We sell servos to the brands that supply model car, boat and aircraft builders, and lately small robot makers too. They keep asking for a strong digital hobby servo in the standard size, one that drops into the mounts they already have. I'd like to build 50,000 a year. At 7.4 V it has to give 3.98 N·m at stall for up to a second, 0.95 N·m for as long as you like, and 460°/s, over 180° of travel. That's with a 20 mm horn. At the lasting torque it may draw 13 W.

The mount is a plate with a 41 × 21 mm opening and four screws on 48.6 × 10 mm, in the usual 4.3 mm rubber grommets that slip in from the ends. The output axis sits 9.9 mm from the middle, toward the lead. There's 33 mm free below the plate and 17 mm above it, spline included. Horns have the 25-tooth, 5.9 mm spline and an M3 screw. Supply is 6.0 to 7.4 V through the three-way 2.54 mm receiver plug on a 300 mm lead. The plug bears 3 A steadily and 7 A for a second. Pulses of 500 to 2500 µs cover the travel. Keep it under 85 g. Use is dry, so no sealing.

Later versions will take motors a few millimetres shorter, and I want to reuse the tooling for those. We have moulding, turning, gear cutting down to module 0.3, stamping, milling, hardening and grinding (bores from 3 mm up). Our regular suppliers do castings, extrusions, sintered and metal-moulded parts, rubber, springs, headed parts, platings, film and electronics.

# The design

Heights (z) run from the underside. Lengths (x) run from the middle of the body toward the lead.

**What the stall asks for**

1. **Loads.** On a 20 mm horn, 3.98 N·m is 199 N. At the last wheel, with a base radius of 7.52 mm, it is 3.98 / 0.00752 = 529 N between the teeth. These two forces size the shaft, bearings and last gears.

2. **Motor.** I take a bought coreless brushed motor, 17 × 18 mm, giving 3.3 mN·m per ampere and 21,300 rpm at 7.4 V. An iron-core motor has a heavier rotor, and at this reduction the output feels its inertia about 64,000 times over. The plug allows 7 A, so the motor gives 23.1 mN·m.

3. **Ratio.** With 68% efficiency, stall needs 3.98 / (0.0231 × 0.68) = 253:1. Speed allows at most 21,300 / 76.7 = 278:1. I choose 51/9 × 48/12 × 35/10 × 32/10 = 254:1.

**Four meshes in a 20 mm body**

4. **Number of meshes.** Three would need 6.3:1 each. A ten-tooth pinion of module 0.5 would then drive a wheel about 32 mm across. With four, the largest wheel is 16.95 mm, inside walls 17.4 mm apart at its top.

5. **Two axes, used twice.** With every gear on its own axis in a row, the centres alone take 9 + 9 + 9 + 10.7 = 37.7 mm, and the cover is 37.6 mm long inside. So gears 1 and 3 share the centre pin, and gear 2 stands in line with the motor. Its pin starts above the motor pinion, on a tower of the gear deck. Wheel 2 is a bell that reaches down over that tower.

6. **Teeth.** Modules are 0.3, 0.3, 0.4 and 0.5, rising with the load. Contact pressure at the output's pitch point is about 2,400 MPa at stall (529 N on 4.3 mm of face). That is all that steel at 58 HRC bears at rest. At 0.95 N·m it falls to about 1,200 MPa. From pinion 1 onward, gears are case-hardened 16MnCr5. The motor pinion and wheel 1 are 42CrMo4, pre-hardened to a yield point of 900 MPa. Wheel 1 carries little, but in brass its flanks would see about 950 MPa at stall (18 N on 1.2 mm of face), and brass yields from about 1.6 × 310 = 500 MPa. Steel is stiffer, so the pressure rises to about 1,180 MPa, but this steel bears 1.6 × 900 = 1,440 MPa.

7. **Compound gears.** Pinion and wheel are cut apart and pressed together, because 0.4 mm between neighbouring gears leaves a hob no run-out. Each pinion has a stub of shortened teeth in a toothed hole, so torque doesn't rely on friction.

8. **Pins.** The two tooth forces on gear 3 push the centre pin nearly the same way, with about 700 N together. Both pins are hardened 100Cr6, 2.25 mm across, in brass bushes that spread the load into the plastic.

**Holding the output against the horn**

9. **Bearings.** Two open 6 × 13 × 3.5 mm ball bearings stand 9.4 mm apart. The lower one sits inside a skirt of the output gear, on a spigot of the deck, and shares 1.6 mm of height with the wheel. A bearing wholly below the wheel would raise the train by that much.

10. **Output gear.** Wheel, spline, skirt and stop lug are one metal injection moulding in 16MnCr5. Turning and hobbing it from bar would leave the lug and the coupler's pocket as extra operations. Bearing seats are ground after hardening, and the part is brass plated.

11. **End stops.** The controller works within ±90°. At ±97° the lug meets posts in the top cover.

**Heat, case and later versions**

12. **Three-part case.** The winding gives off 1.7² × 0.84 = 2.4 W at the lasting torque. A fully plastic case would hold that heat in, and a casting would need a tool for each length. The middle case is therefore an aluminium extrusion with a 17.2 mm cradle round the motor. A shorter version is sawn shorter, while both covers keep their moulds.

13. **Mouldings.** Top cover and gear deck carry bearings, so both are PA6-GF30. The bottom cover is plain PA6. The deck nests 1.2 mm into the case and 0.8 mm into the top cover, which lines up both.

**Sensing, current and wires**

14. **Position.** A bought 5 kΩ potentiometer hangs under the deck on the output axis. Its shaft rises through the spigot to an acetal coupler that has no play in turning.

15. **Board.** The 0.8 mm board is soldered to the motor's tags, with a PET disc between them. Its controller's program, not written yet, is to hold the current to 7 A; a locked motor at 7.4 V would draw 7.4 / 0.90 = 8.2 A. After one second above 3 A it is to cut back to 1.7 A, and at 85 °C on its own sensor to stop the motor.

16. **Wires.** The lead leaves through a silicone boot squeezed between case and bottom cover. Three thin wires loop up to the potentiometer, so the board can be lifted off the motor. No wire crosses a moving joint.

**Making**

- Top cover, bottom cover, gear deck, coupler: injection moulded in two-plate tools.
- Middle case: extruded, sawn, faced, rebated, bored, tapped, anodised.
- Output gear: metal injection moulded, tapped, hardened, ground, plated.
- Pinions 1 to 3: turned, reamed, hobbed, case-hardened. Their bores are below our 3 mm grinding limit, so they are reamed with play to spare.
- Wheels: turned, broached, hobbed; wheel 1 is cut from pre-hardened bar, wheels 2 and 3 are case-hardened.
- Motor pinion: turned from pre-hardened bar, bored, hobbed.
- Pins: headed, hardened, ground. Bushes: turned, knurled, reamed.
- Board: etched, placed and reflowed. Boot: compression moulded. Motor disc, foam pad, label: die cut.
- Bought: motor, potentiometer, bearings, screws, lead and plug.

**Assembly and service**

1. Press the compound gears together and the pinion onto the motor; stick on the disc.
2. Press two bushes into the deck, slide gear 1 in from the side, and drop in both pins.
3. Fit motor and potentiometer from below, with two screws each.
4. Lower the deck into the middle case. Add gear 2, the output with its coupler and lower bearing, then gear 3, and grease them.
5. Fit the top cover with its bushes and bearing, and drive two M1.6 × 18 screws.
6. Solder the board, seat the boot, close the bottom cover with four 2 × 30 screws, and apply the label.

For service, six screws free the top cover; gears 2 and 3 and the output then lift out. A new motor means unsoldering the board.

**Check against the brief**

- Stall 3.98 N·m for a second: to be tested. It needs 68% efficiency; I estimate 67 to 77%, greased. At 67% it gives 3.93 N·m, a miss, and a winding 50 K warmer passes less than 7 A. Its heating in that second is to be worked out; ratio or winding may have to change.
- Stall on a 20 mm horn: to be tested at the bearings. In the worst direction they see about 550 and 480 N against a static rating of 440 N. Should the gears reach 77% efficiency, the 550 N become 550 × 77 / 68 = 623 N, a static safety of 440 / 623 = 0.7. Handbooks accept about 0.5 for ball bearings that turn slowly and needn't run quietly. Only about 2 mm of plastic parts the upper one from the centre pin's bush, so I keep this size. The races may dent slightly; play and smooth turning are to be checked after repeated stalls.
- Lasting 0.95 N·m at 13 W: draw to be tested; by my estimate it holds still that long, but gets too hot in steady motion. I estimate 0.95 / (254 × 0.68 × 0.0033) = 1.7 A, or 12.6 W. Holding still it gives off about 2.6 W, moving steadily about 6 W. At 10 W/m²K its 65 cm² would then run 90 K above the air, and the sensor would stop it. The case needs more cooling surface, or you must say how long it moves at a stretch. Bearings see about 130 N at most.
- 460°/s: the free motor gives 503°/s; to be tested under friction.
- 180° from 500 to 2500 µs: the mechanism allows 194°; the controller's program is to be written and tested.
- Opening: met, 40 × 20.15 mm over the side panel, in 41 × 21 mm. The boot stands out 5 mm, so the lead end goes in first, tilted.
- Screw pattern, grommets, axis offset, spline and M3 thread: met, with 48.6 × 10 mm, 4.3 mm, 9.9 mm, 25 teeth on 5.9 mm, and 5 mm of thread.
- Below and above the plate: met, 30 of 33 mm and 14.8 of 17 mm, which leaves 2.2 mm for the grommets' flanges.
- Mass: not shown yet. I count about 81 of 85 g: 76 g and 5 g for the lead. The board's parts, solder and grease come on top and must be weighed.
- Supply, plug and 300 mm lead: plug type and length met. Running from 6.0 V, and the current limits that protect the plug, are to be tested once the controller's program is written.
- Dry use: met; nothing is sealed.
- Shorter motors: met for the tooling, with a shorter sawn case and shorter case screws. The room between potentiometer and board shrinks as well and is to be checked for each length.
- 50,000 a year: the processes suit it; not costed.

Weak spots that stay open:

- The output teeth have no margin at stall. At 77% efficiency they would see about 2,550 MPa, too much: the current limit must then drop to 7 × 68 / 77 = 6.2 A, or the teeth must be wider.
- A full stall presses the stop posts with 529 N / 5.2 mm² = 102 MPa, about the limit of moist plastic, and a runaway at full speed would crush them. Lug and posts need a larger face, or the posts a metal insert.
- I estimate 1.2° of lost motion at the output, still to be tested; I have yet to ask how much you allow.

design.py (build123d, millimetres) builds the pieces and their assembly, and ends with product, the parts list, where each made piece names the folder of its shop programs. Its other words: bodies: what moves as one, the first standing still; joins: how the copies of a body hold; joints: a tree, each at 0 in the pose drawn; couples: gears, screws, belts and cables; cables: drawn only; order: each copy with the way it comes from, and how far; show: about six seconds of the product at work; yearly: how many are made in a year; spec: the ratings, loads, sizes and flows of such a product; drives: what moves each axis; tools: tool points with their payload. Part 1 of 2:

FILE: design.py
"""Standard-size coreless digital servo: 40 x 20 x 41 mm, 180 degrees, 25-tooth spline.

Pieces are built in the servo's own frame: z from the bottom face toward the spline, x along the body toward the lead.
"""
import math

from build123d import *


# Case
LENGTH, WIDTH, CORNER_R = 40, 20, 1.2
CASE_Z, CASE_TOP = 3.8, 23.8
DRAFT = 0.7
RIM, REBATE, REBATE_R = 0.8, 1.2, 1.5  # the rebates that locate deck and bottom cover
SLIP = 0.05  # a side, for a moulding in its rebate
NIP = 0.02  # the top cover grips the deck's edge and face by so much
CASE_WALL = 1.4
PANEL_X, PANEL_Z, PANEL_L, PANEL_W, PANEL_H = 0.7, 13.6, 28, 9.8, 0.15
CRADLE_D, CRADLE_WALL, CRADLE_STOCK = 17.2, 1.3, 0.25
CHANNEL_D, CHANNEL_GAP, PORT_WALL, PORT_D, HORN_X, PROFILE_R = 2.3, 1.6, 1.25, 3.6, -14, 0.3

# Axes
OUTPUT_X = 9.9
CENTRE_X = OUTPUT_X - 10.7
MOTOR_X = CENTRE_X - 9

# Top cover
SHOULDER_Z, EDGE_R = 38.3, 0.4
COVER_WALL = 1.2
TAB_Z, TAB_T, TAB_SPAN, TAB_W, TAB_R, TAB_EDGE_R, TAB_ROOT_R = 30, 2.4, 54.5, 19.2, 0.5, 0.25, 0.8
MOUNT_X, MOUNT_Y, MOUNT_D, MOUNT_SLOT = 48.6, 10, 4.3, 2.8  # standard-size servo mount
RIB_W, RIB_L, RIB_H, RIB_R = 1.7, 4.4, 2.3, 0.8
PLATFORM_X, PLATFORM_END, PLATFORM_W, PLATFORM_Z, PLATFORM_R, PLATFORM_LEAN = -17.2, 5.4, 16.6, 39.5, 1.5, 12
FRAME_END, FRAME_Z, FRAME_SLOPE = -4.3, 39.9, 0.4
LABEL_X, LABEL_L, LABEL_W, LABEL_R, LABEL_T, LABEL_Z, LABEL_GAP = -10.5, 10.4, 13.8, 0.9, 0.1, 39.7, 0.2
PAD_D, PAD_Z = 5.4, 40.3
DOME_D, DOME_TOP_D, DOME_Z, DOME_R = 17.4, 14, 40, 2.2
STEP_D, STEP_Z, BOSS_D, BOSS_Z, STEP_R = 13.4, 40.55, 11.7, 41.1, 0.3
SHAFT_HOLE_D = 6.2
TOP_SCREW_X, TOP_SCREW_Y, TOP_SCREW_HOLE, TOP_SCREW_NOTCH = 3.4, 7.9, 1.9, 3.6
CORING_X, CORING_W = -15.6, 13.4
HUB_D, CORNER_BOSS_D = 7, 3.8
SEAT_BOSS_D, SEAT_BOSS_Z = 15.4, 36.6  # round the upper bearing
POST_X, POST_CLEAR = 1, 0.25  # the posts that the output's lug meets run on round the top screws
CLAMP_X, CLAMP_Y, CLAMP_W = (-5.3, 5.2, 15.6), 8.1, 1.2  # ribs inside the side walls that hold the deck down, the last one with its corner boss
LEAD_IN, INSIDE_R = 0.3, 0.3

# Screws
TOP_SCREW = dict(d=1.6, length=18, head_d=2.6, head_h=1)
CASE_SCREW = dict(d=2, length=30, head_d=3, head_h=1.1)
CASE_SCREW_X, CASE_SCREW_Y, CASE_SCREW_Z, CASE_PILOT_D, CASE_PILOT_Z = 17.6, 7.6, 1.7, 1.7, 36.5
TOP_PITCH, TOP_TAP_DEPTH, TOP_DRILL_D, TOP_DRILL_DEPTH = 0.35, 3.4, 1.25, 4.6
MOTOR_SCREW_Y, POT_SCREW_Y, POT_PILOT_D = 5.5, 6.7, 1.3

# Bottom cover and boot
RELIEF_L, RELIEF_W, RELIEF_H, RELIEF_LEAN = 4.6, 3.7, 0.5, 30
LID_FLOOR, LID_WALL, LIP_H, LID_BOSS_D, COUNTERBORE_D = 1.2, 1.7, 1, 4.2, 3.3
LEDGE_X, LEDGE_L, LEDGE_W, LEDGE_GAP = (-14, 0, 14), 1, 0.9, 0.3
LEAD_Z, WIRE_D, LEAD_LENGTH = 2.3, 1.5, 300
BOOT_FLANGE, BOOT_ROOT, BOOT_TIP = (6.8, 3.9), (6.1, 3.2), (5.4, 2.6)
BOOT_FLANGE_T, BOOT_L, BOOT_R, BOOT_FLANGE_R, BOOT_BEAD_R = 1.4, 5, 0.5, 0.8, 0.4
BOOT_NECK, BOOT_KEEPER_W, BOOT_KEEPER_T = (5.8, 3), 7.4, 0.9
BOOT_SQUEEZE = 0.35  # case and cover squeeze the neck onto the lead
FOAM_L, FOAM_W, FOAM_R, FOAM_T, FOAM_X = 30, 11, 1, 0.5, -2  # squeezed by a third under the controller

# Gears, 254 : 1: module, teeth, profile shift, tip diameter
MOTOR_PINION = dict(module=0.3, teeth=9, shift=0.4, tip=3.5)
WHEEL_1 = dict(module=0.3, teeth=51, shift=-0.4, tip=15.65)
PINION_1 = dict(module=0.3, teeth=12, shift=0.4, tip=4.4)
WHEEL_2 = dict(module=0.3, teeth=48, shift=-0.4, tip=14.75)
PINION_2 = dict(module=0.4, teeth=10, shift=0.45, tip=5.1)
WHEEL_3 = dict(module=0.4, teeth=35, shift=-0.45, tip=14.4)
PINION_3 = dict(module=0.5, teeth=10, shift=0.42, tip=6.35)
OUTPUT_WHEEL = dict(module=0.5, teeth=32, shift=0, tip=16.95, round_root=0.23)  # moulded: each gap ends in one arc of this height
BACKLASH = 0.02  # off each tooth
# Each pinion's stub of shortened teeth sits in a toothed hole of its wheel: stub and pilot diameter
STUB_1, STUB_2, STUB_3 = (3.7, 3.35), (4.3, 3.7), (5, 4.4)
PRESS, RING_PRESS, CLOSE_FIT = 0.03, 0.01, 0.01  # usual interference, that of a bearing's ring in steel, and the play of a slip fit
BREAK = 0.1

# Deck and the heights of the train
DECK_Z, DECK_T = CASE_TOP - REBATE, 2
DECK_TOP = DECK_Z + DECK_T
DECK_L, DECK_W = LENGTH - 2 * (RIM + SLIP), WIDTH - 2 * (RIM + SLIP)
DECK_NOTCH, RECESS, WHEEL_CLEAR = 2.4, 0.25, 0.25
DECK_GATE_W, LUG_GATE_W, GATE_DEPTH = 4, 2, 0.5  # pockets that keep the gates' stubs off case and cover
END_PLAY, OUTPUT_FLOAT, FACE_GAP = 0.1, 0.15, 0.4
PROUD = 0.1  # a stub stands out of its wheel, and bears the thrust
PIN_D = 2.25
CLOSURE = 0.02  # a pinion's bore closes by so much where its wheel is pressed on
BUSH_BORE, PIN_BORE = PIN_D + CLOSE_FIT, PIN_D + 2 * CLOSE_FIT + CLOSURE  # the pinions' bores are reamed to size, not honed after hardening
BUSH_D, BUSH_L, COVER_BUSH_L, BUSH_OUT = 4.5, DECK_T, 2.9, 0.1
WHEEL_1_T, WHEEL_2_T, WHEEL_3_T, OUTPUT_T = 1.2, 1.5, 2.5, 4.3
GEAR_1_Z = DECK_TOP + END_PLAY
WHEEL_2_Z = GEAR_1_Z + PROUD + WHEEL_1_T + FACE_GAP
GEAR_3_Z = WHEEL_2_Z + WHEEL_2_T + FACE_GAP
OUTPUT_Z, OUTPUT_TOP = GEAR_3_Z, GEAR_3_Z + OUTPUT_T
WHEEL_3_Z = OUTPUT_TOP + FACE_GAP
COVER_BUSH_Z = WHEEL_3_Z + WHEEL_3_T + PROUD + END_PLAY
TOWER_D, TOWER_BORE, TOWER_ROOF_Z, TOWER_BUSH_Z, TOWER_WINDOW_X = 6.8, 4.2, 26.5, 27.9, 0.9
TOWER_Z, GEAR_2_Z = TOWER_BUSH_Z + BUSH_L - BUSH_OUT, TOWER_BUSH_Z + BUSH_L + END_PLAY
PINION_1_L, PINION_2_L, PINION_3_L = GEAR_3_Z - END_PLAY - GEAR_1_Z, COVER_BUSH_Z - END_PLAY - GEAR_2_Z, COVER_BUSH_Z - END_PLAY - GEAR_3_Z
BELL_D, BELL_BORE, BELL_WEB = 10, 7.6, 2
MOTOR_PINION_Z, MOTOR_PINION_L, MOTOR_PINION_BORE = 23.8, 2.4, 1.48
PEDESTAL_D, DECK_RIB_W, DECK_RIB_X, DECK_RIB_END = 10, 1.6, 1.8, 8.5
POT_SEAT_D, POT_BOSS_D, POT_DROP = 9, 3.4, 2.4

# Output bearings: each is tight in its housing and slips on its journal
BEARING, RING_T = (6, 13, 3.5), 0.9  # 686, open
LOWER_BEARING_Z, UPPER_BEARING_Z = WHEEL_2_Z, 35.8
JOURNAL_D, POCKET_D = BEARING[0] - CLOSE_FIT, BEARING[1] - RING_PRESS
SKIRT_D, RUN_OUT, COLLAR_D, COLLAR_R, COLLAR_Z = 14.7, 0.4, 6.7, 0.3, UPPER_BEARING_Z - OUTPUT_FLOAT
CORE_D, CORE_Z = 2.6, 36
STOP_ANGLE, LUG_ANGLE, LUG_R, LUG_TOP = 97, 26, 8.5, COLLAR_Z - OUTPUT_FLOAT  # the stop lug on the output's wheel

# The coupler grips the potentiometer's blade across, the output grips it lengthwise, and each lets it slide the other way
COUPLER_L, COUPLER_W, COUPLER_Z, COUPLER_TOP, BLADE_T, GRIP, SLIDE = 4.5, 3.2, 30, 32.2, 1.5, 0.05, 0.15

# Output spline
SPLINE_TEETH, SPLINE_D, SPLINE_ROOT_D, SPLINE_LAND = 25, 5.9, 5.4, 0.1  # 25T servo serration
TIP_Z, TIP_D, TIP_H, TIP_R = 44.8, 4.6, 0.7, 1
SPLINE_Z = 40.2
HORN_THREAD, HORN_SINK_D = 3, 3.6
HORN_DEPTH, HORN_DRILL_D, HORN_DRILL_DEPTH, HORN_DRILL_POINT = 5, 2.5, 7, 0.75

# Motor, potentiometer, board and plug
MOTOR_D, MOTOR_L, MOTOR_PILOT_D, MOTOR_PILOT_H, MOTOR_SHAFT_D, MOTOR_TAG_Y = 17, 18, 5, 0.8, 1.5, 5.5
MOTOR_Z = DECK_Z - MOTOR_L
MOTOR_SCREW, MOTOR_PITCH, MOTOR_TAP_DEPTH = dict(d=1.6, length=4, head_d=3.2, head_h=1.3), 0.35, 2.8
CAN_T, MAGNET_D, MAGNET_TOP, MAGNET_END, AIR_GAP, CUP_T, COMMUTATOR_D, COMMUTATOR_L = 1, 12.4, -3.4, -13.8, 0.3, 0.7, 2.6, 1.8
TAG, SHAFT_PLAY = (1.1, 0.3, 1.7), 0.02
POT_SCREW, POT_EAR_W, POT_FLOOR, POT_R = dict(d=1.7, length=5, head_d=3.2, head_h=1.4), 3.2, 1, 1
POT_BODY, POT_H, POT_EAR_T, POT_PILOT_DIA, POT_PILOT_H, POT_SHAFT_D = 9.8, 5, 0.8, 4.6, 2, 2.5
POT_Z = DECK_Z - POT_DROP
POT_LUG_Y, POT_LUG, LUG_PITCH, POT_WIRE_D = 3.8, (1.2, 0.3, 2), 2.5, 0.7
LOOP_R, LOOP_Z, LOOP_PITCH = 2.1, 10.5, 0.8
BOARD_X0, BOARD_X1, BOARD_W, BOARD_T, BOARD_NOTCH = -18, 17, 16.2, 0.8, 2.4
INSULATOR_T, INSULATOR_NOTCH = 0.5, 3
BOARD_TOP = MOTOR_Z - INSULATOR_T
BOARD_Z = BOARD_TOP - BOARD_T
TAG_HOLE_D, POT_HOLE_D, POT_HOLE_X, POT_HOLE_Y, POT_HOLE_PITCH = 1.3, 0.7, 10, 6.8, 1.8
LEAD_PAD_X, LEAD_PAD_PITCH = 14, 2.1
PLUG_L, PLUG_W, PLUG_T, PLUG_PITCH, PLUG_KEY = 14, 7.8, 2.6, 2.54, 0.6  # JR servo plug
WIRE_SOCKET, PIN_SOCKET, LATCH_WINDOW, LATCH_X = (3, 1.6, 1.6), (7, 0.9, 0.9), (2.5, 1.2, 0.4), 8

# Ratings at 7.4 V
VOLTS, RATED_WATTS, RATED_NM, STALL_NM, SPEED, TRAVEL, HORN_R = 7.4, 13, 0.95, 3.98, 460, 180, 20
MOTOR_OHMS, SERIES_OHMS, PEAK_AMPS = 0.84, 0.06, 7  # the winding; lead, bridge and shunt; the controller's current limit

UP = (Align.CENTER, Align.CENTER, Align.MIN)
DOWN = (Align.CENTER, Align.CENTER, Align.MAX)
LEAN = math.tan(math.radians(DRAFT))
CORNERS = [(sx * CASE_SCREW_X, sy * CASE_SCREW_Y) for sx in (-1, 1) for sy in (-1, 1)]
TOP_SCREWS = [(TOP_SCREW_X, sy * TOP_SCREW_Y) for sy in (-1, 1)]
MOTOR_SCREWS = [(MOTOR_X, sy * MOTOR_SCREW_Y) for sy in (-1, 1)]
POT_SCREWS = [(OUTPUT_X, sy * POT_SCREW_Y) for sy in (-1, 1)]
MOTOR_TAGS = [(MOTOR_X, sy * MOTOR_TAG_Y) for sy in (-1, 1)]
POT_HOLES = [(POT_HOLE_X + k * POT_HOLE_PITCH, POT_HOLE_Y) for k in (-1, 0, 1)]


def level(z):
    return Plane.XY.offset(z)


def polar(r, angle):
    return r * math.cos(angle), r * math.sin(angle)


def section(points, x=0):
    """Half section (radius, z) about the upright axis at x, to be revolved."""
    with BuildSketch(Plane.XZ) as half:
        Polygon(*[(x + r, z) for r, z in points], align=None)
    return half.sketch


def upright(x):
    return Axis((x, 0, 0), (0, 0, 1))


def tapered(d, z0, z1):
    """Half section of a drafted boss or hole, d across at z0 and narrower at z1."""
    return [(0, z0), (d / 2, z0), (d / 2 - abs(z1 - z0) * LEAN, z1), (0, z1)]


def root_d(gear):
    return gear["module"] * (gear["teeth"] - 2.5 + 2 * gear["shift"])


def toothed(gear, tip=None, root=None, thinned=BACKLASH):
    """Involute outline with a tooth on +x; tip and root cut it to other diameters."""
    m, z, angle = gear["module"], gear["teeth"], math.radians(20)
    r_tip, r_root, r_base = (tip or gear["tip"]) / 2, (root or root_d(gear)) / 2, m * z / 2 * math.cos(angle)
    involute = lambda a: math.tan(a) - a
    half_pitch = (math.pi / 2 + 2 * gear["shift"] * math.tan(angle) - thinned / m) / z
    half = lambda r: half_pitch + involute(angle) - involute(math.acos(min(r_base / r, 1)))
    r_form = r_root + gear.get("round_root", 0)
    r_foot = max(r_form, r_base)
    radii = [r_foot + (r_tip - r_foot) * (k / 4) ** 1.5 for k in range(5)]
    pitch = 2 * math.pi / z
    with BuildLine() as tooth:
        for side in (-1, 1):
            Spline([polar(r, side * half(r)) for r in radii])
            if r_form < r_foot:
                Line(polar(r_form, side * half(r_foot)), polar(r_foot, side * half(r_foot)))
        ThreePointArc([polar(r_tip, side * half(r_tip)) for side in (-1, 0, 1)])
        ThreePointArc(polar(r_form, half(r_foot)), polar(r_root, pitch / 2), polar(r_form, pitch - half(r_foot)))
    return Face(Wire([edge.rotate(Axis.Z, 360 * k / z) for k in range(z) for edge in tooth.edges()]))


def serration():
    """Outline of the spline: V teeth, as thick as their gaps at half height."""
    pitch, points = 2 * math.pi / SPLINE_TEETH, []
    tip, root = SPLINE_LAND / SPLINE_D, pitch / 2 - SPLINE_LAND / SPLINE_ROOT_D
    for k in range(SPLINE_TEETH):
        points += [polar(d / 2, k * pitch + a) for d, a in ((SPLINE_ROOT_D, -root), (SPLINE_D, -tip), (SPLINE_D, tip), (SPLINE_ROOT_D, root))]
    with BuildSketch() as outline:
        Polygon(*points, align=None)
    return outline.sketch


def sector(r0, r1, first, last, x=0):
    """Part of a ring about the axis at x, between two angles."""
    with BuildSketch() as ring:
        with BuildLine(Pos(x, 0)):
            for r in (r0, r1):
                CenterArc((0, 0), r, first, last - first)
            for angle in (first, last):
                Line(polar(r0, math.radians(angle)), polar(r1, math.radians(angle)))
        make_face()
    return ring.sketch


def bore(d, z0, z1):
    """Half section of a through bore with both mouths broken."""
    r = d / 2
    return [(0, z0), (r + BREAK, z0), (r, z0 + BREAK), (r, z1 - BREAK), (r + BREAK, z1), (0, z1)]


def bush_seat(floor, mouth):
    """Half section of a bush's pocket with its lead-in."""
    r = (BUSH_D - PRESS) / 2
    return [(0, floor), (r, floor), (r, mouth + math.copysign(2 * BREAK, floor - mouth)), (r + 2 * BREAK, mouth), (0, mouth)]


def stop_posts():
    """Plan of the two buttresses between the third wheel and the ends of the lug's travel."""
    with BuildSketch() as posts:
        add(sector(BEARING[1] / 2 + SLIP, WIDTH, STOP_ANGLE + LUG_ANGLE / 2, 180, OUTPUT_X))
        split(bisect_by=Plane.YZ.offset(POST_X))
        with Locations((CENTRE_X, 0)):
            Circle(WHEEL_3["tip"] / 2 + POST_CLEAR, mode=Mode.SUBTRACT)
        mirror(about=Plane.XZ)
    return posts.sketch


def make_top_cover():
    height, roof_z, tab_top = SHOULDER_Z - CASE_TOP, SHOULDER_Z - COVER_WALL, TAB_Z + TAB_T
    under_tab, ledge_z = (TAB_Z - CASE_TOP) * LEAN, DECK_TOP - NIP
    seat_r, seat_top = (BEARING[1] - PRESS) / 2, UPPER_BEARING_Z + BEARING[2]
    with BuildPart() as room:
        with BuildSketch(level(ledge_z)) as inside:
            Rectangle(LENGTH - 2 * COVER_WALL, WIDTH - 2 * COVER_WALL)
            with Locations(CORNERS):
                Circle(CORNER_BOSS_D / 2, mode=Mode.SUBTRACT)
            fillet(inside.vertices(), INSIDE_R)
        extrude(amount=roof_z - ledge_z, taper=DRAFT)
        with BuildSketch(level(ledge_z)):
            with Locations([(x, sy * (CLAMP_Y + 1)) for x in CLAMP_X for sy in (-1, 1)]):
                SlotCenterToCenter(2, CLAMP_W, rotation=90)
        extrude(amount=roof_z - ledge_z, taper=-DRAFT, mode=Mode.SUBTRACT)
        with BuildSketch(level(ledge_z)):
            RectangleRounded(DECK_L - NIP, DECK_W - NIP, REBATE_R)
        extrude(amount=CASE_TOP - ledge_z)
        with BuildSketch(level(CASE_TOP + 2 * BREAK)):
            RectangleRounded(DECK_L - NIP, DECK_W - NIP, REBATE_R)
        extrude(amount=-2 * BREAK, taper=-45)
        with BuildSketch(level(roof_z)):
            with Locations(((CORING_X + CENTRE_X) / 2, 0)):
                RectangleRounded(CENTRE_X - CORING_X, CORING_W, 1)
        extrude(amount=PLATFORM_Z - SHOULDER_Z, taper=PLATFORM_LEAN)
        # The hubs for the bushes, the bearing's boss and the stop posts hang from the roof
        with BuildSketch(level(COVER_BUSH_Z + BUSH_OUT)):
            with Locations((MOTOR_X, 0), (CENTRE_X, 0)):
                Circle(HUB_D / 2)
        extrude(amount=COVER_BUSH_L, taper=-DRAFT, mode=Mode.SUBTRACT)
        with Locations((OUTPUT_X, 0, SEAT_BOSS_Z)):
            Cylinder(SEAT_BOSS_D / 2, BEARING[2], align=UP, mode=Mode.SUBTRACT)
        with BuildSketch(level(roof_z)):
            add(stop_posts())
        extrude(amount=OUTPUT_TOP + WHEEL_CLEAR - roof_z, mode=Mode.SUBTRACT)
    with BuildPart() as platform:
        with BuildSketch(level(SHOULDER_Z)):
            with Locations(((PLATFORM_X + PLATFORM_END) / 2, 0)):
                RectangleRounded(PLATFORM_END - PLATFORM_X, PLATFORM_W, PLATFORM_R)
        extrude(amount=FRAME_Z - SHOULDER_Z, taper=PLATFORM_LEAN)
        with BuildSketch(Plane.XZ) as step:  # down from the label's table
            Polygon((FRAME_END - FRAME_SLOPE, FRAME_Z), (FRAME_END, PLATFORM_Z), (LENGTH, PLATFORM_Z), (LENGTH, BOSS_Z), (PLATFORM_X, BOSS_Z), (PLATFORM_X, FRAME_Z), align=None)
            fillet([v for v in step.vertices() if FRAME_END - 2 * FRAME_SLOPE < v.X < 0], EDGE_R + BREAK)
        extrude(amount=WIDTH, both=True, mode=Mode.SUBTRACT)
        fillet(platform.edges().group_by(Axis.Z)[-1].sort_by(Axis.X)[0], EDGE_R)  # runs all round
        with BuildSketch(level(PLATFORM_Z)):
            with Locations((CENTRE_X, 0)):
                Circle(PAD_D / 2)
        extrude(amount=PAD_Z - PLATFORM_Z, taper=DRAFT)
        fillet(platform.edges().filter_by(GeomType.CIRCLE).filter_by(lambda e: e.is_closed), STEP_R)
        with BuildSketch(level(LABEL_Z)):
            with Locations((LABEL_X, 0)):
                RectangleRounded(LABEL_L + 2 * LABEL_GAP, LABEL_W + 2 * LABEL_GAP, LABEL_R + LABEL_GAP)
        extrude(amount=FRAME_Z - LABEL_Z, mode=Mode.SUBTRACT)
        with BuildSketch(Plane.XZ) as boss:
            with BuildLine(Pos(OUTPUT_X, 0)):
                RadiusArc((DOME_TOP_D / 2, DOME_Z), (DOME_D / 2, SHOULDER_Z), DOME_R)
                Polyline((DOME_D / 2, SHOULDER_Z), (0, SHOULDER_Z), (0, BOSS_Z), (BOSS_D / 2, BOSS_Z), (BOSS_D / 2, STEP_Z),
                         (STEP_D / 2, STEP_Z), (STEP_D / 2, DOME_Z), (DOME_TOP_D / 2, DOME_Z))
            make_face()
            fillet([boss.vertices().sort_by_distance((OUTPUT_X + d / 2, z))[0] for d, z in ((BOSS_D, BOSS_Z), (STEP_D, STEP_Z), (STEP_D, DOME_Z))], TAB_EDGE_R)
        revolve(axis=upright(OUTPUT_X))
        with BuildSketch(level(SHOULDER_Z)):
            with Locations(TOP_SCREWS):
                Circle(TOP_SCREW_NOTCH / 2)
        extrude(amount=BOSS_Z - SHOULDER_Z, taper=-PLATFORM_LEAN, mode=Mode.SUBTRACT)
    with BuildPart() as shell:
        with BuildSketch(level(CASE_TOP)):
            RectangleRounded(LENGTH + 2 * under_tab, WIDTH, CORNER_R)
        extrude(amount=height, taper=DRAFT)
        fillet(shell.edges().group_by(Axis.Z)[-1], EDGE_R)
    with BuildPart() as blend:  # the tabs' roots
        add(shell.part)
        with Locations((0, 0, TAB_Z)):
            Box(LENGTH + 4 * TAB_ROOT_R, WIDTH + 4 * TAB_ROOT_R, TAB_T, align=UP)
        fillet(blend.faces().filter_by(Plane.XY).sort_by(Axis.Z)[-2].inner_wires()[0].edges(), TAB_ROOT_R)
        with Locations((0, 0, tab_top - TAB_EDGE_R)):
            Box(LENGTH + 3 * TAB_ROOT_R, TAB_W - 2 * TAB_EDGE_R, TAB_T, align=UP, mode=Mode.INTERSECT)
    with BuildPart() as tabs:
        with BuildSketch(level(TAB_Z)) as plan:
            RectangleRounded(TAB_SPAN, TAB_W, TAB_R)
            with GridLocations(MOUNT_X, MOUNT_Y, 2, 2):
                Circle(MOUNT_D / 2, mode=Mode.SUBTRACT)
            with GridLocations(TAB_SPAN, MOUNT_Y, 2, 2):
                Rectangle(TAB_SPAN - MOUNT_X, MOUNT_SLOT, mode=Mode.SUBTRACT)
            fillet([v for v in plan.vertices() if abs(abs(abs(v.Y) - MOUNT_Y / 2) - MOUNT_SLOT / 2) < 0.01], TAB_R)
        extrude(amount=TAB_T)
        fillet(tabs.edges().group_by(Axis.Z)[-1], TAB_EDGE_R)
    with BuildPart() as cover:
        add(shell.part)
        with BuildSketch(Plane.XZ):  # under the tabs the end walls draw the other way
            Polygon((LENGTH / 2 - under_tab, CASE_TOP), (LENGTH, CASE_TOP), (LENGTH, TAB_Z), (LENGTH / 2, TAB_Z), align=None)
            mirror(about=Plane.YZ)
        extrude(amount=WIDTH, both=True, mode=Mode.SUBTRACT)
        add(tabs.part)
        add(blend.part)
        add(platform.part)
        add(make_ribs())
        add(room.part, mode=Mode.SUBTRACT)
        # Bearing seat with a relief over the inner ring
        revolve(section([(0, SEAT_BOSS_Z), (seat_r + LEAD_IN, SEAT_BOSS_Z), (seat_r, SEAT_BOSS_Z + LEAD_IN), (seat_r, seat_top), (seat_r - RING_T, seat_top),
                         (seat_r - RING_T - LEAD_IN, seat_top + LEAD_IN), (SHAFT_HOLE_D / 2, seat_top + LEAD_IN), (SHAFT_HOLE_D / 2, BOSS_Z), (0, BOSS_Z)], OUTPUT_X),
                upright(OUTPUT_X), mode=Mode.SUBTRACT)
        for x in (MOTOR_X, CENTRE_X):
            revolve(section(bush_seat(COVER_BUSH_Z + COVER_BUSH_L, COVER_BUSH_Z + BUSH_OUT), x), upright(x), mode=Mode.SUBTRACT)
        with BuildSketch(level(SHOULDER_Z)):
            with Locations(TOP_SCREWS):
                Circle(TOP_SCREW_HOLE / 2 - LEAN)
        extrude(amount=ledge_z - SHOULDER_Z, taper=-DRAFT, mode=Mode.SUBTRACT)
        with Locations([(x, y, ledge_z) for x, y in CORNERS]):  # pilots for the case screws
            Cone(CASE_PILOT_D / 2, CASE_PILOT_D / 2 - (CASE_PILOT_Z - ledge_z) * LEAN, CASE_PILOT_Z - ledge_z, align=UP, mode=Mode.SUBTRACT)
            Cone(CHANNEL_D / 2, CASE_PILOT_D / 2 - BREAK, 1, align=UP, mode=Mode.SUBTRACT)
    return cover.part


def make_ribs():
    """The gusset on each tab, with its rounded back."""
    foot, tab_top = LENGTH / 2 - COVER_WALL / 2, TAB_Z + TAB_T
    slope = math.atan2(RIB_H, RIB_L)
    back = Plane((LENGTH / 2 + RIB_L, 0, tab_top), x_dir=(0, 1, 0), z_dir=(-math.cos(slope), 0, math.sin(slope)))
    with BuildPart() as ribs:
        with BuildSketch(back):
            RectangleRounded(RIB_W, 2 * RIB_L, RIB_R, align=(Align.CENTER, Align.MIN if back.y_dir.Z < 0 else Align.MAX))
        extrude(amount=2 * RIB_L)
        split(bisect_by=level(tab_top))
        split(bisect_by=Plane.YZ.offset(foot))
        mirror(about=Plane.YZ)
    return ribs.part


def case_profile(cradle_d=CRADLE_D):
    """The extruded section: motor cradle, screw channels and the bay for board and potentiometer."""
    inner_l, inner_w = LENGTH - 2 * CASE_WALL, WIDTH - 2 * CASE_WALL
    with BuildSketch() as voids:
        with Locations((HORN_X, 0)):
            Rectangle(HORN_X + CASE_SCREW_X, 2 * CASE_SCREW_Y + CHANNEL_D, align=(Align.MAX, Align.CENTER))
        with Locations((MOTOR_X, 0)):
            Rectangle(inner_l / 2 - MOTOR_X, inner_w, align=(Align.MIN, Align.CENTER))
            Circle(CRADLE_D / 2 + CRADLE_WALL, mode=Mode.SUBTRACT)
            Circle(cradle_d / 2)
        with Locations((-CASE_SCREW_X, 0)):
            SlotCenterToCenter(2 * CASE_SCREW_Y, CHANNEL_D, rotation=90)
        with Locations([(x, y + math.copysign(1, y)) for x, y in TOP_SCREWS]):
            SlotCenterToCenter(2, PORT_D, rotation=90, mode=Mode.SUBTRACT)
        with Locations(CORNERS[2:]):
            Circle(CHANNEL_D / 2 + PORT_WALL, mode=Mode.SUBTRACT)
            Circle(CHANNEL_D / 2)
        for x, y in CORNERS[2:]:
            with Locations((x, y)):
                Rectangle(CHANNEL_D + PORT_WALL, CHANNEL_GAP, rotation=180 + math.copysign(45, y), align=(Align.MIN, Align.CENTER))
        fillet([v for v in voids.vertices() if is_corner(voids.sketch_local, v)], PROFILE_R)
    with BuildSketch() as profile:
        RectangleRounded(LENGTH, WIDTH, CORNER_R)
        with Locations((PANEL_X, WIDTH / 2)):
            Rectangle(PANEL_L, 2 * PANEL_H)
        add(voids.sketch, mode=Mode.SUBTRACT)
    return profile.sketch


def is_corner(sketch, vertex):
    """Whether two edges of the sketch meet there at an angle."""
    ways = [e.tangent_at(t) for e in sketch.edges() for t in (0, 1) if (e.position_at(t) - Vector(vertex)).length < 1e-5]
    return abs(ways[0].dot(ways[1])) < 0.95


def make_middle_case():
    with BuildPart() as case:
        with BuildSketch(level(CASE_Z)):
            add(case_profile(CRADLE_D - 2 * CRADLE_STOCK))
        extrude(amount=CASE_TOP - CASE_Z)
        with Locations((MOTOR_X, 0, CASE_Z)):
            Cylinder(CRADLE_D / 2, CASE_TOP - CASE_Z, align=UP, mode=Mode.SUBTRACT)
        with BuildSketch(level(CASE_Z), level(DECK_Z)):
            RectangleRounded(LENGTH - 2 * RIM, WIDTH - 2 * RIM, REBATE_R)
        extrude(amount=REBATE, mode=Mode.SUBTRACT)
        with BuildSketch(Plane.XZ.offset(-WIDTH / 2)):
            with Locations((0, PANEL_Z)):
                Rectangle(LENGTH, LENGTH)
                Rectangle(LENGTH, PANEL_W, mode=Mode.SUBTRACT)
        extrude(amount=-2 * PANEL_H, mode=Mode.SUBTRACT)
        with Locations([(x, y, DECK_Z) for x, y in TOP_SCREWS]):
            Hole(TOP_SCREW["d"] / 2, TOP_TAP_DEPTH)
            Hole(TOP_DRILL_D / 2, TOP_DRILL_DEPTH)
    return case.part


def make_bottom_cover():
    inner_l, inner_w, lip_l, lip_w = LENGTH - 2 * LID_WALL, WIDTH - 2 * LID_WALL, LENGTH - 2 * (RIM + SLIP), WIDTH - 2 * (RIM + SLIP)
    notch_z = LEAD_Z - BOOT_NECK[1] / 2
    with BuildPart() as lid:
        with BuildSketch(level(CASE_Z)):
            RectangleRounded(LENGTH, WIDTH, CORNER_R)
        extrude(amount=-CASE_Z, taper=DRAFT)
        fillet(lid.edges().group_by(Axis.Z)[0], TAB_EDGE_R)
        with BuildSketch(level(RELIEF_H)):
            with GridLocations(LENGTH, WIDTH, 2, 2):
                RectangleRounded(2 * RELIEF_L, 2 * RELIEF_W, CORNER_R)
        extrude(amount=-RELIEF_H, taper=-RELIEF_LEAN, mode=Mode.SUBTRACT)
        with BuildSketch(level(CASE_Z)):  # lip
            Rectangle(lip_l, lip_w)
            with GridLocations(LENGTH, WIDTH, 2, 2):
                Rectangle(2 * RELIEF_L, 2 * RELIEF_L, mode=Mode.SUBTRACT)
        extrude(amount=LIP_H)
        chamfer([e for e in lid.edges().group_by(Axis.Z)[-1] if abs(e.center().X) > lip_l / 2 - 0.01 or abs(e.center().Y) > lip_w / 2 - 0.01], 2 * BREAK)
        with BuildSketch(level(CASE_Z + LIP_H)):
            Rectangle(inner_l, inner_w)
        extrude(amount=-LIP_H, mode=Mode.SUBTRACT)
        with Locations((MOTOR_X, 0, CASE_Z)):  # the lip clears the motor's rear end
            Cylinder(CRADLE_D / 2, LIP_H, align=UP, mode=Mode.SUBTRACT)
        with BuildSketch(level(CASE_Z)):
            Rectangle(inner_l, inner_w)
            with Locations(CORNERS):
                Circle(LID_BOSS_D / 2, mode=Mode.SUBTRACT)
        extrude(amount=LID_FLOOR - CASE_Z, taper=DRAFT, mode=Mode.SUBTRACT)
        fillet(lid.edges().filter_by_position(Axis.Z, LID_FLOOR - 0.01, LID_FLOOR + 0.01), INSIDE_R)
        with BuildSketch(level(LID_FLOOR)):  # ledges that catch the board in a knock
            with Locations([(x, sy * inner_w / 2) for x in LEDGE_X for sy in (-1, 1)]):
                Rectangle(LEDGE_L, 2 * LEDGE_W)
        extrude(amount=BOARD_Z - LEDGE_GAP - LID_FLOOR)
        with BuildSketch(level(notch_z)):  # the boot's notch and the pocket for its keeper
            with Locations((inner_l / 2, 0)):
                Rectangle(2 * LID_WALL, BOOT_NECK[0], align=(Align.MIN, Align.CENTER))
                Rectangle(BOOT_KEEPER_T + BREAK, BOOT_KEEPER_W + 2 * BREAK, align=(Align.MAX, Align.CENTER))
        extrude(amount=CASE_Z + LIP_H, mode=Mode.SUBTRACT)
        with Locations([(x, y, 0) for x, y in CORNERS]):
            Cylinder(COUNTERBORE_D / 2, CASE_SCREW_Z, align=UP, mode=Mode.SUBTRACT)
            Cylinder(CHANNEL_D / 2, CASE_Z, align=UP, mode=Mode.SUBTRACT)
    return lid.part


def deck_window():
    """Plan of the core that reaches up under the tower's roof, and opens it toward gear 1."""
    with BuildSketch() as window:
        with Locations((MOTOR_X + TOWER_WINDOW_X, 0)):
            Rectangle(TOWER_D, 2 * TOWER_D, align=(Align.MIN, Align.CENTER))
        with Locations((MOTOR_X, 0)):
            Circle(TOWER_D / 2 + BREAK, mode=Mode.INTERSECT)
            Circle(TOWER_BORE / 2)
    return window.sketch


def make_gear_deck():
    spigot_r, spigot_top, shaft_r = JOURNAL_D / 2, LOWER_BEARING_Z + BEARING[2] - BREAK, POT_SHAFT_D / 2 + BREAK
    room_r = WHEEL_1["tip"] / 2 + WHEEL_CLEAR
    rib_top, pilot_r, pilot_top = LOWER_BEARING_Z - LEAD_IN, (POT_PILOT_DIA + CLOSE_FIT) / 2, POT_Z + POT_PILOT_H + 2 * BREAK
    with BuildPart() as deck:
        with BuildSketch(level(DECK_Z)):
            Rectangle(DECK_L, DECK_W)
            with Locations([(math.copysign(CASE_SCREW_X + DECK_NOTCH / 2, x), math.copysign(CASE_SCREW_Y + DECK_NOTCH / 2, y)) for x, y in CORNERS]):
                RectangleRounded(2 * DECK_NOTCH, 2 * DECK_NOTCH, DECK_NOTCH / 2, mode=Mode.SUBTRACT)
            with Locations([(x, y + math.copysign(1, y)) for x, y in TOP_SCREWS]):
                SlotCenterToCenter(2, TOP_SCREW_HOLE, rotation=90, mode=Mode.SUBTRACT)
        extrude(amount=DECK_T)
        chamfer([e for e in deck.edges().group_by(Axis.Z)[0] if e.length > DECK_NOTCH and e.geom_type == GeomType.LINE], 2 * BREAK)
        with BuildSketch(level(DECK_Z)):
            with Locations((DECK_L / 2, 0)):
                RectangleRounded(2 * GATE_DEPTH, DECK_GATE_W, INSIDE_R)
        extrude(amount=DECK_T, mode=Mode.SUBTRACT)
        # Two ribs above the plate and one below it carry the spigot's moment to the side walls
        with BuildSketch(level(DECK_TOP)):
            with Locations((OUTPUT_X, 0)):
                Circle(PEDESTAL_D / 2)
                with GridLocations(2 * DECK_RIB_X, 0, 2, 1):
                    SlotOverall(2 * DECK_RIB_END, DECK_RIB_W, rotation=90)
        extrude(amount=rib_top - DECK_TOP)
        with BuildSketch(level(DECK_Z)):
            with Locations((OUTPUT_X, 0)):
                Circle(POT_SEAT_D / 2)
                Rectangle(DECK_RIB_W, 2 * POT_SCREW_Y)
            with Locations(POT_SCREWS):
                Circle(POT_BOSS_D / 2)
        extrude(amount=-POT_DROP)
        revolve(section([(0, rib_top), (spigot_r + RING_T + LEAD_IN, rib_top), (spigot_r + RING_T, LOWER_BEARING_Z), (spigot_r, LOWER_BEARING_Z), (spigot_r, spigot_top - LEAD_IN),
                         (spigot_r - LEAD_IN, spigot_top), (0, spigot_top)], OUTPUT_X), upright(OUTPUT_X))
        # The first wheel's room, and its way in from the side
        with Locations((CENTRE_X, 0, DECK_TOP)):
            Cylinder(room_r, RECESS, align=DOWN, mode=Mode.SUBTRACT)
            Box(2 * room_r, WIDTH, spigot_top - DECK_TOP, align=UP, mode=Mode.SUBTRACT)
        revolve(section(tapered(TOWER_D, DECK_TOP - RECESS, TOWER_Z), MOTOR_X), upright(MOTOR_X))
        revolve(section(tapered(HUB_D, DECK_TOP - RECESS, DECK_TOP - BUSH_OUT), CENTRE_X), upright(CENTRE_X))
        revolve(section([(0, POT_Z), (pilot_r + 2 * BREAK, POT_Z), (pilot_r, POT_Z + 2 * BREAK), (pilot_r, pilot_top), (shaft_r + BREAK, pilot_top + LEAD_IN), (shaft_r, spigot_top), (0, spigot_top)],
                        OUTPUT_X), upright(OUTPUT_X), mode=Mode.SUBTRACT)
        for x, floor, mouth in ((CENTRE_X, DECK_Z, DECK_TOP - BUSH_OUT), (MOTOR_X, TOWER_BUSH_Z, TOWER_Z)):
            revolve(section(bush_seat(floor, mouth), x), upright(x), mode=Mode.SUBTRACT)
        with BuildSketch(level(DECK_Z)):
            add(deck_window())
        extrude(amount=TOWER_ROOF_Z - DECK_Z, taper=DRAFT, mode=Mode.SUBTRACT)
        with Locations((MOTOR_X, 0, DECK_Z)):
            Cylinder((MOTOR_PILOT_D + CLOSE_FIT) / 2, MOTOR_PILOT_H + 2 * BREAK, align=UP, mode=Mode.SUBTRACT)
        with Locations(MOTOR_SCREWS):
            Hole(TOP_SCREW_HOLE / 2, TOWER_Z)
        with Locations(POT_SCREWS):
            Hole(POT_PILOT_D / 2, TOWER_Z)
    return deck.part


def output_gear(stock=0, tapped=True):
    """stock: what is left for grinding on the journal and in the bearing's pocket."""
    pocket_r, pocket_top, journal_r = POCKET_D / 2 - stock, LOWER_BEARING_Z + BEARING[2], JOURNAL_D / 2 + stock
    shoulder_r, floor = POCKET_D / 2 - RING_T - BREAK, pocket_top + LEAD_IN
    with BuildPart() as gear:
        with BuildSketch(level(SPLINE_Z)):
            add(serration())
        extrude(amount=TIP_Z - SPLINE_Z)
        with BuildSketch(Plane.XZ):  # the rounded tip
            with BuildLine():
                RadiusArc((TIP_D / 2, TIP_Z), (SPLINE_D / 2 + SLIP, TIP_Z - TIP_H), TIP_R)
                Polyline((SPLINE_D / 2 + SLIP, TIP_Z - TIP_H), (SPLINE_D, TIP_Z), (TIP_D / 2, TIP_Z))
            make_face()
        revolve(axis=Axis.Z, mode=Mode.SUBTRACT)
        # Skirt, collar, journal, wheel and stop lug
        with BuildSketch(Plane.XZ) as hub:
            Polygon((0, LOWER_BEARING_Z), (SKIRT_D / 2, LOWER_BEARING_Z), (SKIRT_D / 2, OUTPUT_TOP), (COLLAR_D / 2, OUTPUT_TOP), (COLLAR_D / 2, COLLAR_Z), (journal_r, COLLAR_Z),
                    (journal_r, SPLINE_Z - LEAD_IN), (SPLINE_D / 2 + CLOSE_FIT, SPLINE_Z), (0, SPLINE_Z), align=None)
            fillet(hub.vertices().sort_by_distance((COLLAR_D / 2, OUTPUT_TOP))[0], COLLAR_R)
        revolve(axis=Axis.Z)
        with BuildSketch(level(OUTPUT_Z)):
            add(toothed(OUTPUT_WHEEL))
        extrude(amount=OUTPUT_T)
        with BuildSketch(level(OUTPUT_TOP)):
            add(sector(COLLAR_D / 2 - BREAK, LUG_R, -LUG_ANGLE / 2, LUG_ANGLE / 2))
            with Locations((LUG_R, 0)):
                RectangleRounded(2 * GATE_DEPTH, LUG_GATE_W, INSIDE_R, mode=Mode.SUBTRACT)
        extrude(amount=LUG_TOP - OUTPUT_TOP)
        # The lower bearing's pocket with the grinding wheel's run-out, the coupler's pocket and the coring above it
        revolve(section([(0, LOWER_BEARING_Z), (pocket_r + 2 * BREAK, LOWER_BEARING_Z), (pocket_r, LOWER_BEARING_Z + 2 * BREAK), (pocket_r, floor), (POCKET_D / 2 - RUN_OUT, floor),
                         (POCKET_D / 2 - RUN_OUT, pocket_top), (shoulder_r, pocket_top), (shoulder_r - LEAD_IN, floor), (CORE_D / 2, floor), (CORE_D / 2, CORE_Z), (0, CORE_Z)]), Axis.Z, mode=Mode.SUBTRACT)
        with BuildSketch(level(floor)):
            RectangleRounded(COUPLER_L - GRIP, COUPLER_W + 2 * SLIDE, INSIDE_R)
        extrude(amount=COUPLER_TOP - floor, mode=Mode.SUBTRACT)
        with Locations((0, 0, TIP_Z)):
            CounterSinkHole(HORN_DRILL_D / 2, HORN_SINK_D / 2, HORN_DRILL_DEPTH, 90)
            if tapped:
                Hole(HORN_THREAD / 2, HORN_DEPTH)
        with Locations((0, 0, TIP_Z - HORN_DRILL_DEPTH)):
            Cone(0, HORN_DRILL_D / 2, HORN_DRILL_POINT, align=DOWN, mode=Mode.SUBTRACT)
    return gear.part


def make_output_gear():
    return output_gear()


def make_pot_coupler():
    with BuildPart() as coupler:
        with BuildSketch():
            RectangleRounded(COUPLER_L, COUPLER_W, INSIDE_R + BREAK)
        extrude(amount=COUPLER_TOP - COUPLER_Z)
        chamfer(coupler.edges().group_by(Axis.Z)[-1], LEAD_IN)
        with BuildSketch():
            RectangleRounded(POT_SHAFT_D + 2 * SLIDE, BLADE_T - GRIP, INSIDE_R)
        extrude(amount=COUPLER_TOP - COUPLER_Z, mode=Mode.SUBTRACT)
        chamfer(coupler.faces().sort_by(Axis.Z)[0].inner_wires()[0].edges(), LEAD_IN)
    return coupler.part


def pinion(gear, length, bore_d, stub=None, stub_l=0):
    """A pinion on z = 0, with its stub at the bottom."""
    with BuildPart() as part:
        with BuildSketch():
            add(toothed(gear))
        extrude(amount=length)
        if stub:
            with BuildSketch():
                Circle(gear["tip"])
                Circle(stub[0] / 2, mode=Mode.SUBTRACT)
            extrude(amount=stub_l, mode=Mode.SUBTRACT)
        revolve(section(bore(bore_d, 0, length)), Axis.Z, mode=Mode.SUBTRACT)
    return part.part


def toothed_hole(mate, stub):
    return toothed(mate, tip=stub[0] - PRESS, root=stub[1], thinned=BACKLASH + PRESS)


def wheel(gear, thickness, mate, stub):
    with BuildPart() as part:
        with BuildSketch():
            add(toothed(gear))
            add(toothed_hole(mate, stub), mode=Mode.SUBTRACT)
        extrude(amount=thickness)
    return part.part


def make_motor_pinion():
    return pinion(MOTOR_PINION, MOTOR_PINION_L, MOTOR_PINION_BORE)


def make_pinion_1():
    return pinion(PINION_1, PINION_1_L, PIN_BORE, STUB_1, WHEEL_1_T + PROUD)


def make_pinion_2():
    return pinion(PINION_2, PINION_2_L, PIN_BORE, STUB_2, BELL_WEB + PROUD)


def make_pinion_3():
    return pinion(PINION_3, PINION_3_L, PIN_BORE, STUB_3, WHEEL_3_T + PROUD)


def make_wheel_1():
    return wheel(WHEEL_1, WHEEL_1_T, PINION_1, STUB_1)


BELL_DEPTH = GEAR_2_Z + PROUD - WHEEL_2_Z


def make_wheel_2():
    with BuildPart() as bell:
        with BuildSketch():
            add(toothed(WHEEL_2))
        extrude(amount=WHEEL_2_T)
        Cylinder(BELL_D / 2, BELL_DEPTH + BELL_WEB, align=UP)
        chamfer(bell.edges().group_by(Axis.Z)[-1], LEAD_IN)
        Cylinder(BELL_BORE / 2, BELL_DEPTH, align=UP, mode=Mode.SUBTRACT)
        with BuildSketch(level(BELL_DEPTH)):
            add(toothed_hole(PINION_2, STUB_2))
        extrude(amount=BELL_WEB, mode=Mode.SUBTRACT)
    return bell.part


def make_wheel_3():
    return wheel(WHEEL_3, WHEEL_3_T, PINION_3, STUB_3)


CENTRE_PIN_L = COVER_BUSH_Z + COVER_BUSH_L - 2 * END_PLAY - DECK_Z
TOWER_PIN_L = COVER_BUSH_Z + COVER_BUSH_L - 2 * END_PLAY - TOWER_BUSH_Z


def pin(d, length):
    with BuildPart() as part:
        Cylinder(d / 2, length, align=UP)
        chamfer(part.edges().filter_by(GeomType.CIRCLE), 2 * BREAK)
    return part.part


def make_centre_pin():
    return pin(PIN_D, CENTRE_PIN_L)


def make_tower_pin():
    return pin(PIN_D, TOWER_PIN_L)


def bush(length):  # its outside is knurled
    with BuildPart() as part:
        Cylinder(BUSH_D / 2, length, align=UP)
        chamfer(part.edges().filter_by(GeomType.CIRCLE), BREAK)
        revolve(section(bore(BUSH_BORE, 0, length)), Axis.Z, mode=Mode.SUBTRACT)
    return part.part


def make_pin_bush():
    return bush(BUSH_L)


def make_cover_bush():
    return bush(COVER_BUSH_L)


def make_inner_ring():
    d, _, width = BEARING
    with BuildPart() as ring:
        Cylinder(d / 2 + RING_T, width, align=UP)
        Hole(d / 2)
    return ring.part


def make_outer_ring():  # the room of balls and cage goes with this ring
    d, outer, width = BEARING
    r0, r1, r2 = d / 2 + RING_T + SLIP / 2, outer / 2 - RING_T, outer / 2
    with BuildPart() as ring:
        revolve(section([(r0, BREAK), (r1, BREAK), (r1, 0), (r2, 0), (r2, width), (r1, width), (r1, width - BREAK), (r0, width - BREAK)]), Axis.Z)
    return ring.part


def make_motor_stator():  # can, inner magnet, plastic brush cap and tags; front face at z = 0
    r, hole_r, brush_r = MOTOR_D / 2, MOTOR_SHAFT_D / 2 + SHAFT_PLAY, COMMUTATOR_D / 2 + AIR_GAP
    cap_z, floor_z = MAGNET_END - 2 * AIR_GAP - CUP_T, CAN_T - MOTOR_L
    with BuildPart() as stator:
        revolve(section([(hole_r, MOTOR_PILOT_H), (MOTOR_PILOT_D / 2 - 2 * BREAK, MOTOR_PILOT_H), (MOTOR_PILOT_D / 2, MOTOR_PILOT_H - 2 * BREAK), (MOTOR_PILOT_D / 2, 0),
                         (r - LEAD_IN, 0), (r, -LEAD_IN), (r, LEAD_IN - MOTOR_L), (r - LEAD_IN, -MOTOR_L),
                         (0, -MOTOR_L), (0, floor_z), (brush_r, floor_z), (brush_r, cap_z), (r - CAN_T, cap_z), (r - CAN_T, MAGNET_TOP), (MAGNET_D / 2, MAGNET_TOP),
                         (MAGNET_D / 2, MAGNET_END), (hole_r, MAGNET_END)]), Axis.Z)
        with GridLocations(0, 2 * MOTOR_SCREW_Y, 1, 2):
            Hole(MOTOR_SCREW["d"] / 2, MOTOR_TAP_DEPTH)
        with Locations([(0, sy * MOTOR_TAG_Y, -MOTOR_L) for sy in (-1, 1)]):
            Box(*TAG, align=DOWN)
    return stator.part

def make_motor_rotor():  # shaft, commutator and cup winding
    r, top = MOTOR_SHAFT_D / 2, MOTOR_PINION_Z + MOTOR_PINION_L - DECK_Z
    cup_r, cup_z, cup_top = MAGNET_D / 2 + AIR_GAP, MAGNET_END - AIR_GAP, MAGNET_TOP - AIR_GAP
    with BuildPart() as rotor:
        revolve(section([(0, top), (r - BREAK, top), (r, top - BREAK), (r, MAGNET_END - SLIP), (COMMUTATOR_D / 2, MAGNET_END - SLIP), (COMMUTATOR_D / 2, cup_z),
                         (cup_r, cup_z), (cup_r, cup_top), (cup_r + CUP_T, cup_top), (cup_r + CUP_T, cup_z - CUP_T), (0, cup_z - CUP_T)]), Axis.Z)
        with Locations((0, 0, cup_z - CUP_T)):
            Cylinder(COMMUTATOR_D / 2, COMMUTATOR_L, align=DOWN)
    return rotor.part


def make_pot_body():  # mounting face at z = 0
    with BuildPart() as body:
        with BuildSketch():
            RectangleRounded(POT_BODY, POT_BODY, POT_R)
        extrude(amount=-POT_H)
        with BuildSketch():
            SlotCenterToCenter(2 * POT_SCREW_Y, POT_EAR_W, rotation=90)
            with GridLocations(0, 2 * POT_SCREW_Y, 1, 2):
                Circle(TOP_SCREW_HOLE / 2, mode=Mode.SUBTRACT)
        extrude(amount=-POT_EAR_T)
        Cylinder(POT_PILOT_DIA / 2, POT_PILOT_H, align=UP)
        chamfer(body.edges().group_by(Axis.Z)[-1], LEAD_IN)
        with Locations([(k * LUG_PITCH, POT_LUG_Y, -POT_H) for k in (-1, 0, 1)]):
            Box(*POT_LUG, align=DOWN)
        with Locations((0, 0, POT_PILOT_H)):
            Hole(POT_SHAFT_D / 2 + SHAFT_PLAY, POT_PILOT_H + POT_H - POT_FLOOR)
    return body.part


def make_pot_shaft():
    foot, flats_z, top = POT_FLOOR - POT_H, COUPLER_Z - FACE_GAP - POT_Z, COUPLER_TOP - BREAK - POT_Z
    with BuildPart() as shaft:
        with Locations((0, 0, foot)):
            Cylinder(POT_SHAFT_D / 2, top - foot, align=UP)
        with BuildSketch(level(flats_z)):
            Circle(POT_SHAFT_D)
            Rectangle(2 * POT_SHAFT_D, BLADE_T, mode=Mode.SUBTRACT)
        extrude(amount=top - flats_z, mode=Mode.SUBTRACT)
        chamfer(shaft.edges().group_by(Axis.Z)[-1], 2 * BREAK)
    return shaft.part


def board_outline():
    with BuildSketch() as outline:
        with Locations(((BOARD_X0 + BOARD_X1) / 2, 0)):
            Rectangle(BOARD_X1 - BOARD_X0, BOARD_W)
        with Locations(CORNERS):
            Circle(BOARD_NOTCH, mode=Mode.SUBTRACT)
    return outline.sketch


def make_board():
    with BuildPart() as board:
        extrude(board_outline(), BOARD_T)
        with Locations(MOTOR_TAGS):
            Hole(TAG_HOLE_D / 2)
        with Locations(POT_HOLES):
            Hole(POT_HOLE_D / 2)
    return board.part


def make_cable_boot():  # the case's end face at x = 0, the lead along x
    with BuildPart() as boot:
        with BuildSketch(Plane.YZ):
            RectangleRounded(*BOOT_FLANGE, BOOT_FLANGE_R)
        extrude(amount=BOOT_FLANGE_T)
        fillet(boot.edges().filter_by(Axis.X, reverse=True), BOOT_BEAD_R)
        for x, size in ((BOOT_FLANGE_T - BOOT_BEAD_R, BOOT_ROOT), (BOOT_L, BOOT_TIP)):
            with BuildSketch(Plane.YZ.offset(x)):
                RectangleRounded(*size, BOOT_R)
        loft(ruled=True)
        Box(LID_WALL, BOOT_NECK[0], BOOT_NECK[1] + BOOT_SQUEEZE, align=(Align.MAX, Align.CENTER, Align.CENTER))
        with BuildSketch(Plane.YZ.offset(-LID_WALL)):
            RectangleRounded(BOOT_KEEPER_W, BOOT_NECK[1], LEAD_IN)
        extrude(amount=-BOOT_KEEPER_T)
        with BuildSketch(Plane.YZ):
            SlotCenterToCenter(2 * WIRE_D, WIRE_D)
        extrude(amount=BOOT_L, both=True, mode=Mode.SUBTRACT)
    return boot.part


def make_label():
    with BuildPart() as label:
        with BuildSketch():
            RectangleRounded(LABEL_L, LABEL_W, LABEL_R)
        extrude(amount=LABEL_T)
    return label.part


def make_insulating_pad():
    with BuildPart() as pad:
        with BuildSketch():
            RectangleRounded(FOAM_L, FOAM_W, FOAM_R)
        extrude(amount=FOAM_T)
    return pad.part


def make_motor_insulator():  # keeps the board's copper off the motor's can
    with BuildPart() as disc:
        with BuildSketch() as plan:
            Circle(MOTOR_D / 2)
            with GridLocations(0, 2 * MOTOR_TAG_Y + MOTOR_D, 1, 2):
                SlotCenterToCenter(MOTOR_D, INSULATOR_NOTCH, rotation=90, mode=Mode.SUBTRACT)
            fillet([v for v in plan.vertices() if abs(v.Y) > MOTOR_TAG_Y + 1], FOAM_R)
        extrude(amount=INSULATOR_T)
    return disc.part


def make_screw(d, length, head_d, head_h):
    """Pan head with a cross recess; the origin lies under the head."""
    with BuildPart() as screw:
        Cylinder(head_d / 2, head_h, align=UP)
        fillet(screw.edges().group_by(Axis.Z)[-1], head_h / 2)
        Cylinder(d / 2, length, align=DOWN)
        chamfer(screw.edges().group_by(Axis.Z)[0], d / 8)
        for plane in (Plane.XZ, Plane.YZ):
            with BuildSketch(plane):
                Polygon((-0.36 * head_d, head_h), (-0.1 * head_d, 0.2 * head_h), (0.1 * head_d, 0.2 * head_h), (0.36 * head_d, head_h), align=None)
            extrude(amount=0.1 * head_d, both=True, mode=Mode.SUBTRACT)
    return screw.part


def make_plug():  # the wires enter at x = 0
    rows = [k * PLUG_PITCH for k in (-1, 0, 1)]
    with BuildPart() as plug:
        Box(PLUG_L, PLUG_W, PLUG_T, align=(Align.MIN, Align.CENTER, Align.CENTER))
        chamfer(plug.edges().filter_by(Axis.X).group_by(Axis.Z)[-1], PLUG_KEY)
        with Locations([(WIRE_SOCKET[0] / 2, y) for y in rows]):
            Box(*WIRE_SOCKET, mode=Mode.SUBTRACT)
        with Locations([(PLUG_L - PIN_SOCKET[0] / 2, y) for y in rows]):
            Box(*PIN_SOCKET, mode=Mode.SUBTRACT)
        with Locations([(LATCH_X, y, PLUG_T / 2) for y in rows]):
            Box(*LATCH_WINDOW, align=DOWN, mode=Mode.SUBTRACT)
    return plug.part


LYING = Plane((WIDTH, 0, WIDTH / 2), x_dir=(0, -1, 0), z_dir=(-1, 0, 0))
SHAFT_WAY, LEAD_WAY, SIDE_WAY = LYING.z_dir, LYING.x_dir, LYING.y_dir
ASSEMBLY_GAP = 30


def place(x=0, y=0, z=0, turn=0, flip=False):
    return Location(LYING) * Pos(x, y, z) * Rot(0, 0, turn) * Rot(180 * flip, 0, 0)


def point(x, y, z):
    return list(LYING.from_local_coords((x, y, z)))


def way(x, y, z):
    return list((LEAD_WAY * x + SIDE_WAY * y + SHAFT_WAY * z).normalized())


def meshed(gear, turn, mate, toward):
    """The angle at which mate meshes with gear, which stands at turn; mate lies at the angle toward from it."""
    return (toward + 180 - (180 - gear["teeth"] * (toward - turn)) / mate["teeth"]) % (360 / mate["teeth"])


TURN_3 = meshed(OUTPUT_WHEEL, 0, PINION_3, 180)
TURN_2 = meshed(WHEEL_3, TURN_3, PINION_2, 180)
TURN_1 = meshed(WHEEL_2, TURN_2, PINION_1, 0)
TURN_MOTOR = meshed(WHEEL_1, TURN_1, MOTOR_PINION, 180)

LEAD_BEND = (35, 0.3, 1.7)
COIL_START, COIL_R, COIL_END_R, COIL_STEPS = (52, -1.5, 1.3), 22, 12, 18
COIL_TURN = (LEAD_LENGTH - (COIL_START[0] - LEAD_PAD_X)) / ((COIL_R + COIL_END_R) / 2)


def coil(f, k=0):
    """Point and direction of wire k (-1, 0, 1) at the share f of the coil."""
    angle, r = COIL_TURN * f, COIL_R + (COIL_END_R - COIL_R) * f
    y = COIL_START[1] + (PLUG_W / 2 - WIDTH / 2 - COIL_START[1]) * min(4 * f, 1) + k * (PLUG_PITCH if f == 1 else WIRE_D)
    return point(COIL_START[0] + r * math.sin(angle), y, COIL_START[2] - COIL_R + r * math.cos(angle)), way(math.cos(angle), 0, -math.sin(angle))


def lead_wire(k, colour):
    along = way(1, 0, 0)
    return {"d": WIRE_D, "finish": colour + " plastic", "through": [
        ["case", point(LEAD_PAD_X, k * LEAD_PAD_PITCH, BOARD_Z - WIRE_D / 2), along],
        ["case", point(LENGTH / 2 - LID_WALL, k * WIRE_D, LEAD_Z), along],
        ["case", point(LENGTH / 2 + BOOT_L, k * WIRE_D, LEAD_Z), along],
        ["case", point(LEAD_BEND[0], LEAD_BEND[1] + k * WIRE_D, LEAD_BEND[2]), along],
        *[["case", *coil(n / COIL_STEPS, k)] for n in range(COIL_STEPS + 1)]]}


def pot_wire(k, colour):  # with a loop, so that the board can be lifted off the motor
    x, lug_z = OUTPUT_X + k * LUG_PITCH, POT_Z - POT_H - POT_LUG[2]
    quarters = [(n / 4, *polar(LOOP_R, n * math.pi / 2)) for n in range(5)]
    return {"d": POT_WIRE_D, "finish": colour + " plastic", "through": [
        ["case", point(x, POT_LUG_Y, lug_z), way(0, 0, -1)],
        *[["case", point(x + f * LOOP_PITCH, POT_LUG_Y + LOOP_R - u, LOOP_Z - v), way(0, v, -u)] for f, u, v in quarters],
        ["case", point(*POT_HOLES[k + 1], BOARD_TOP), way(0, 0, -1)]]}


if __name__ == "__main__":
    pin_bush, cover_bush, inner_ring, outer_ring = make_pin_bush(), make_cover_bush(), make_inner_ring(), make_outer_ring()
    top_screw, case_screw = make_screw(**TOP_SCREW), make_screw(**CASE_SCREW)
    motor_screw, pot_screw = make_screw(**MOTOR_SCREW), make_screw(**POT_SCREW)
    plug_at, plug_way = coil(1)
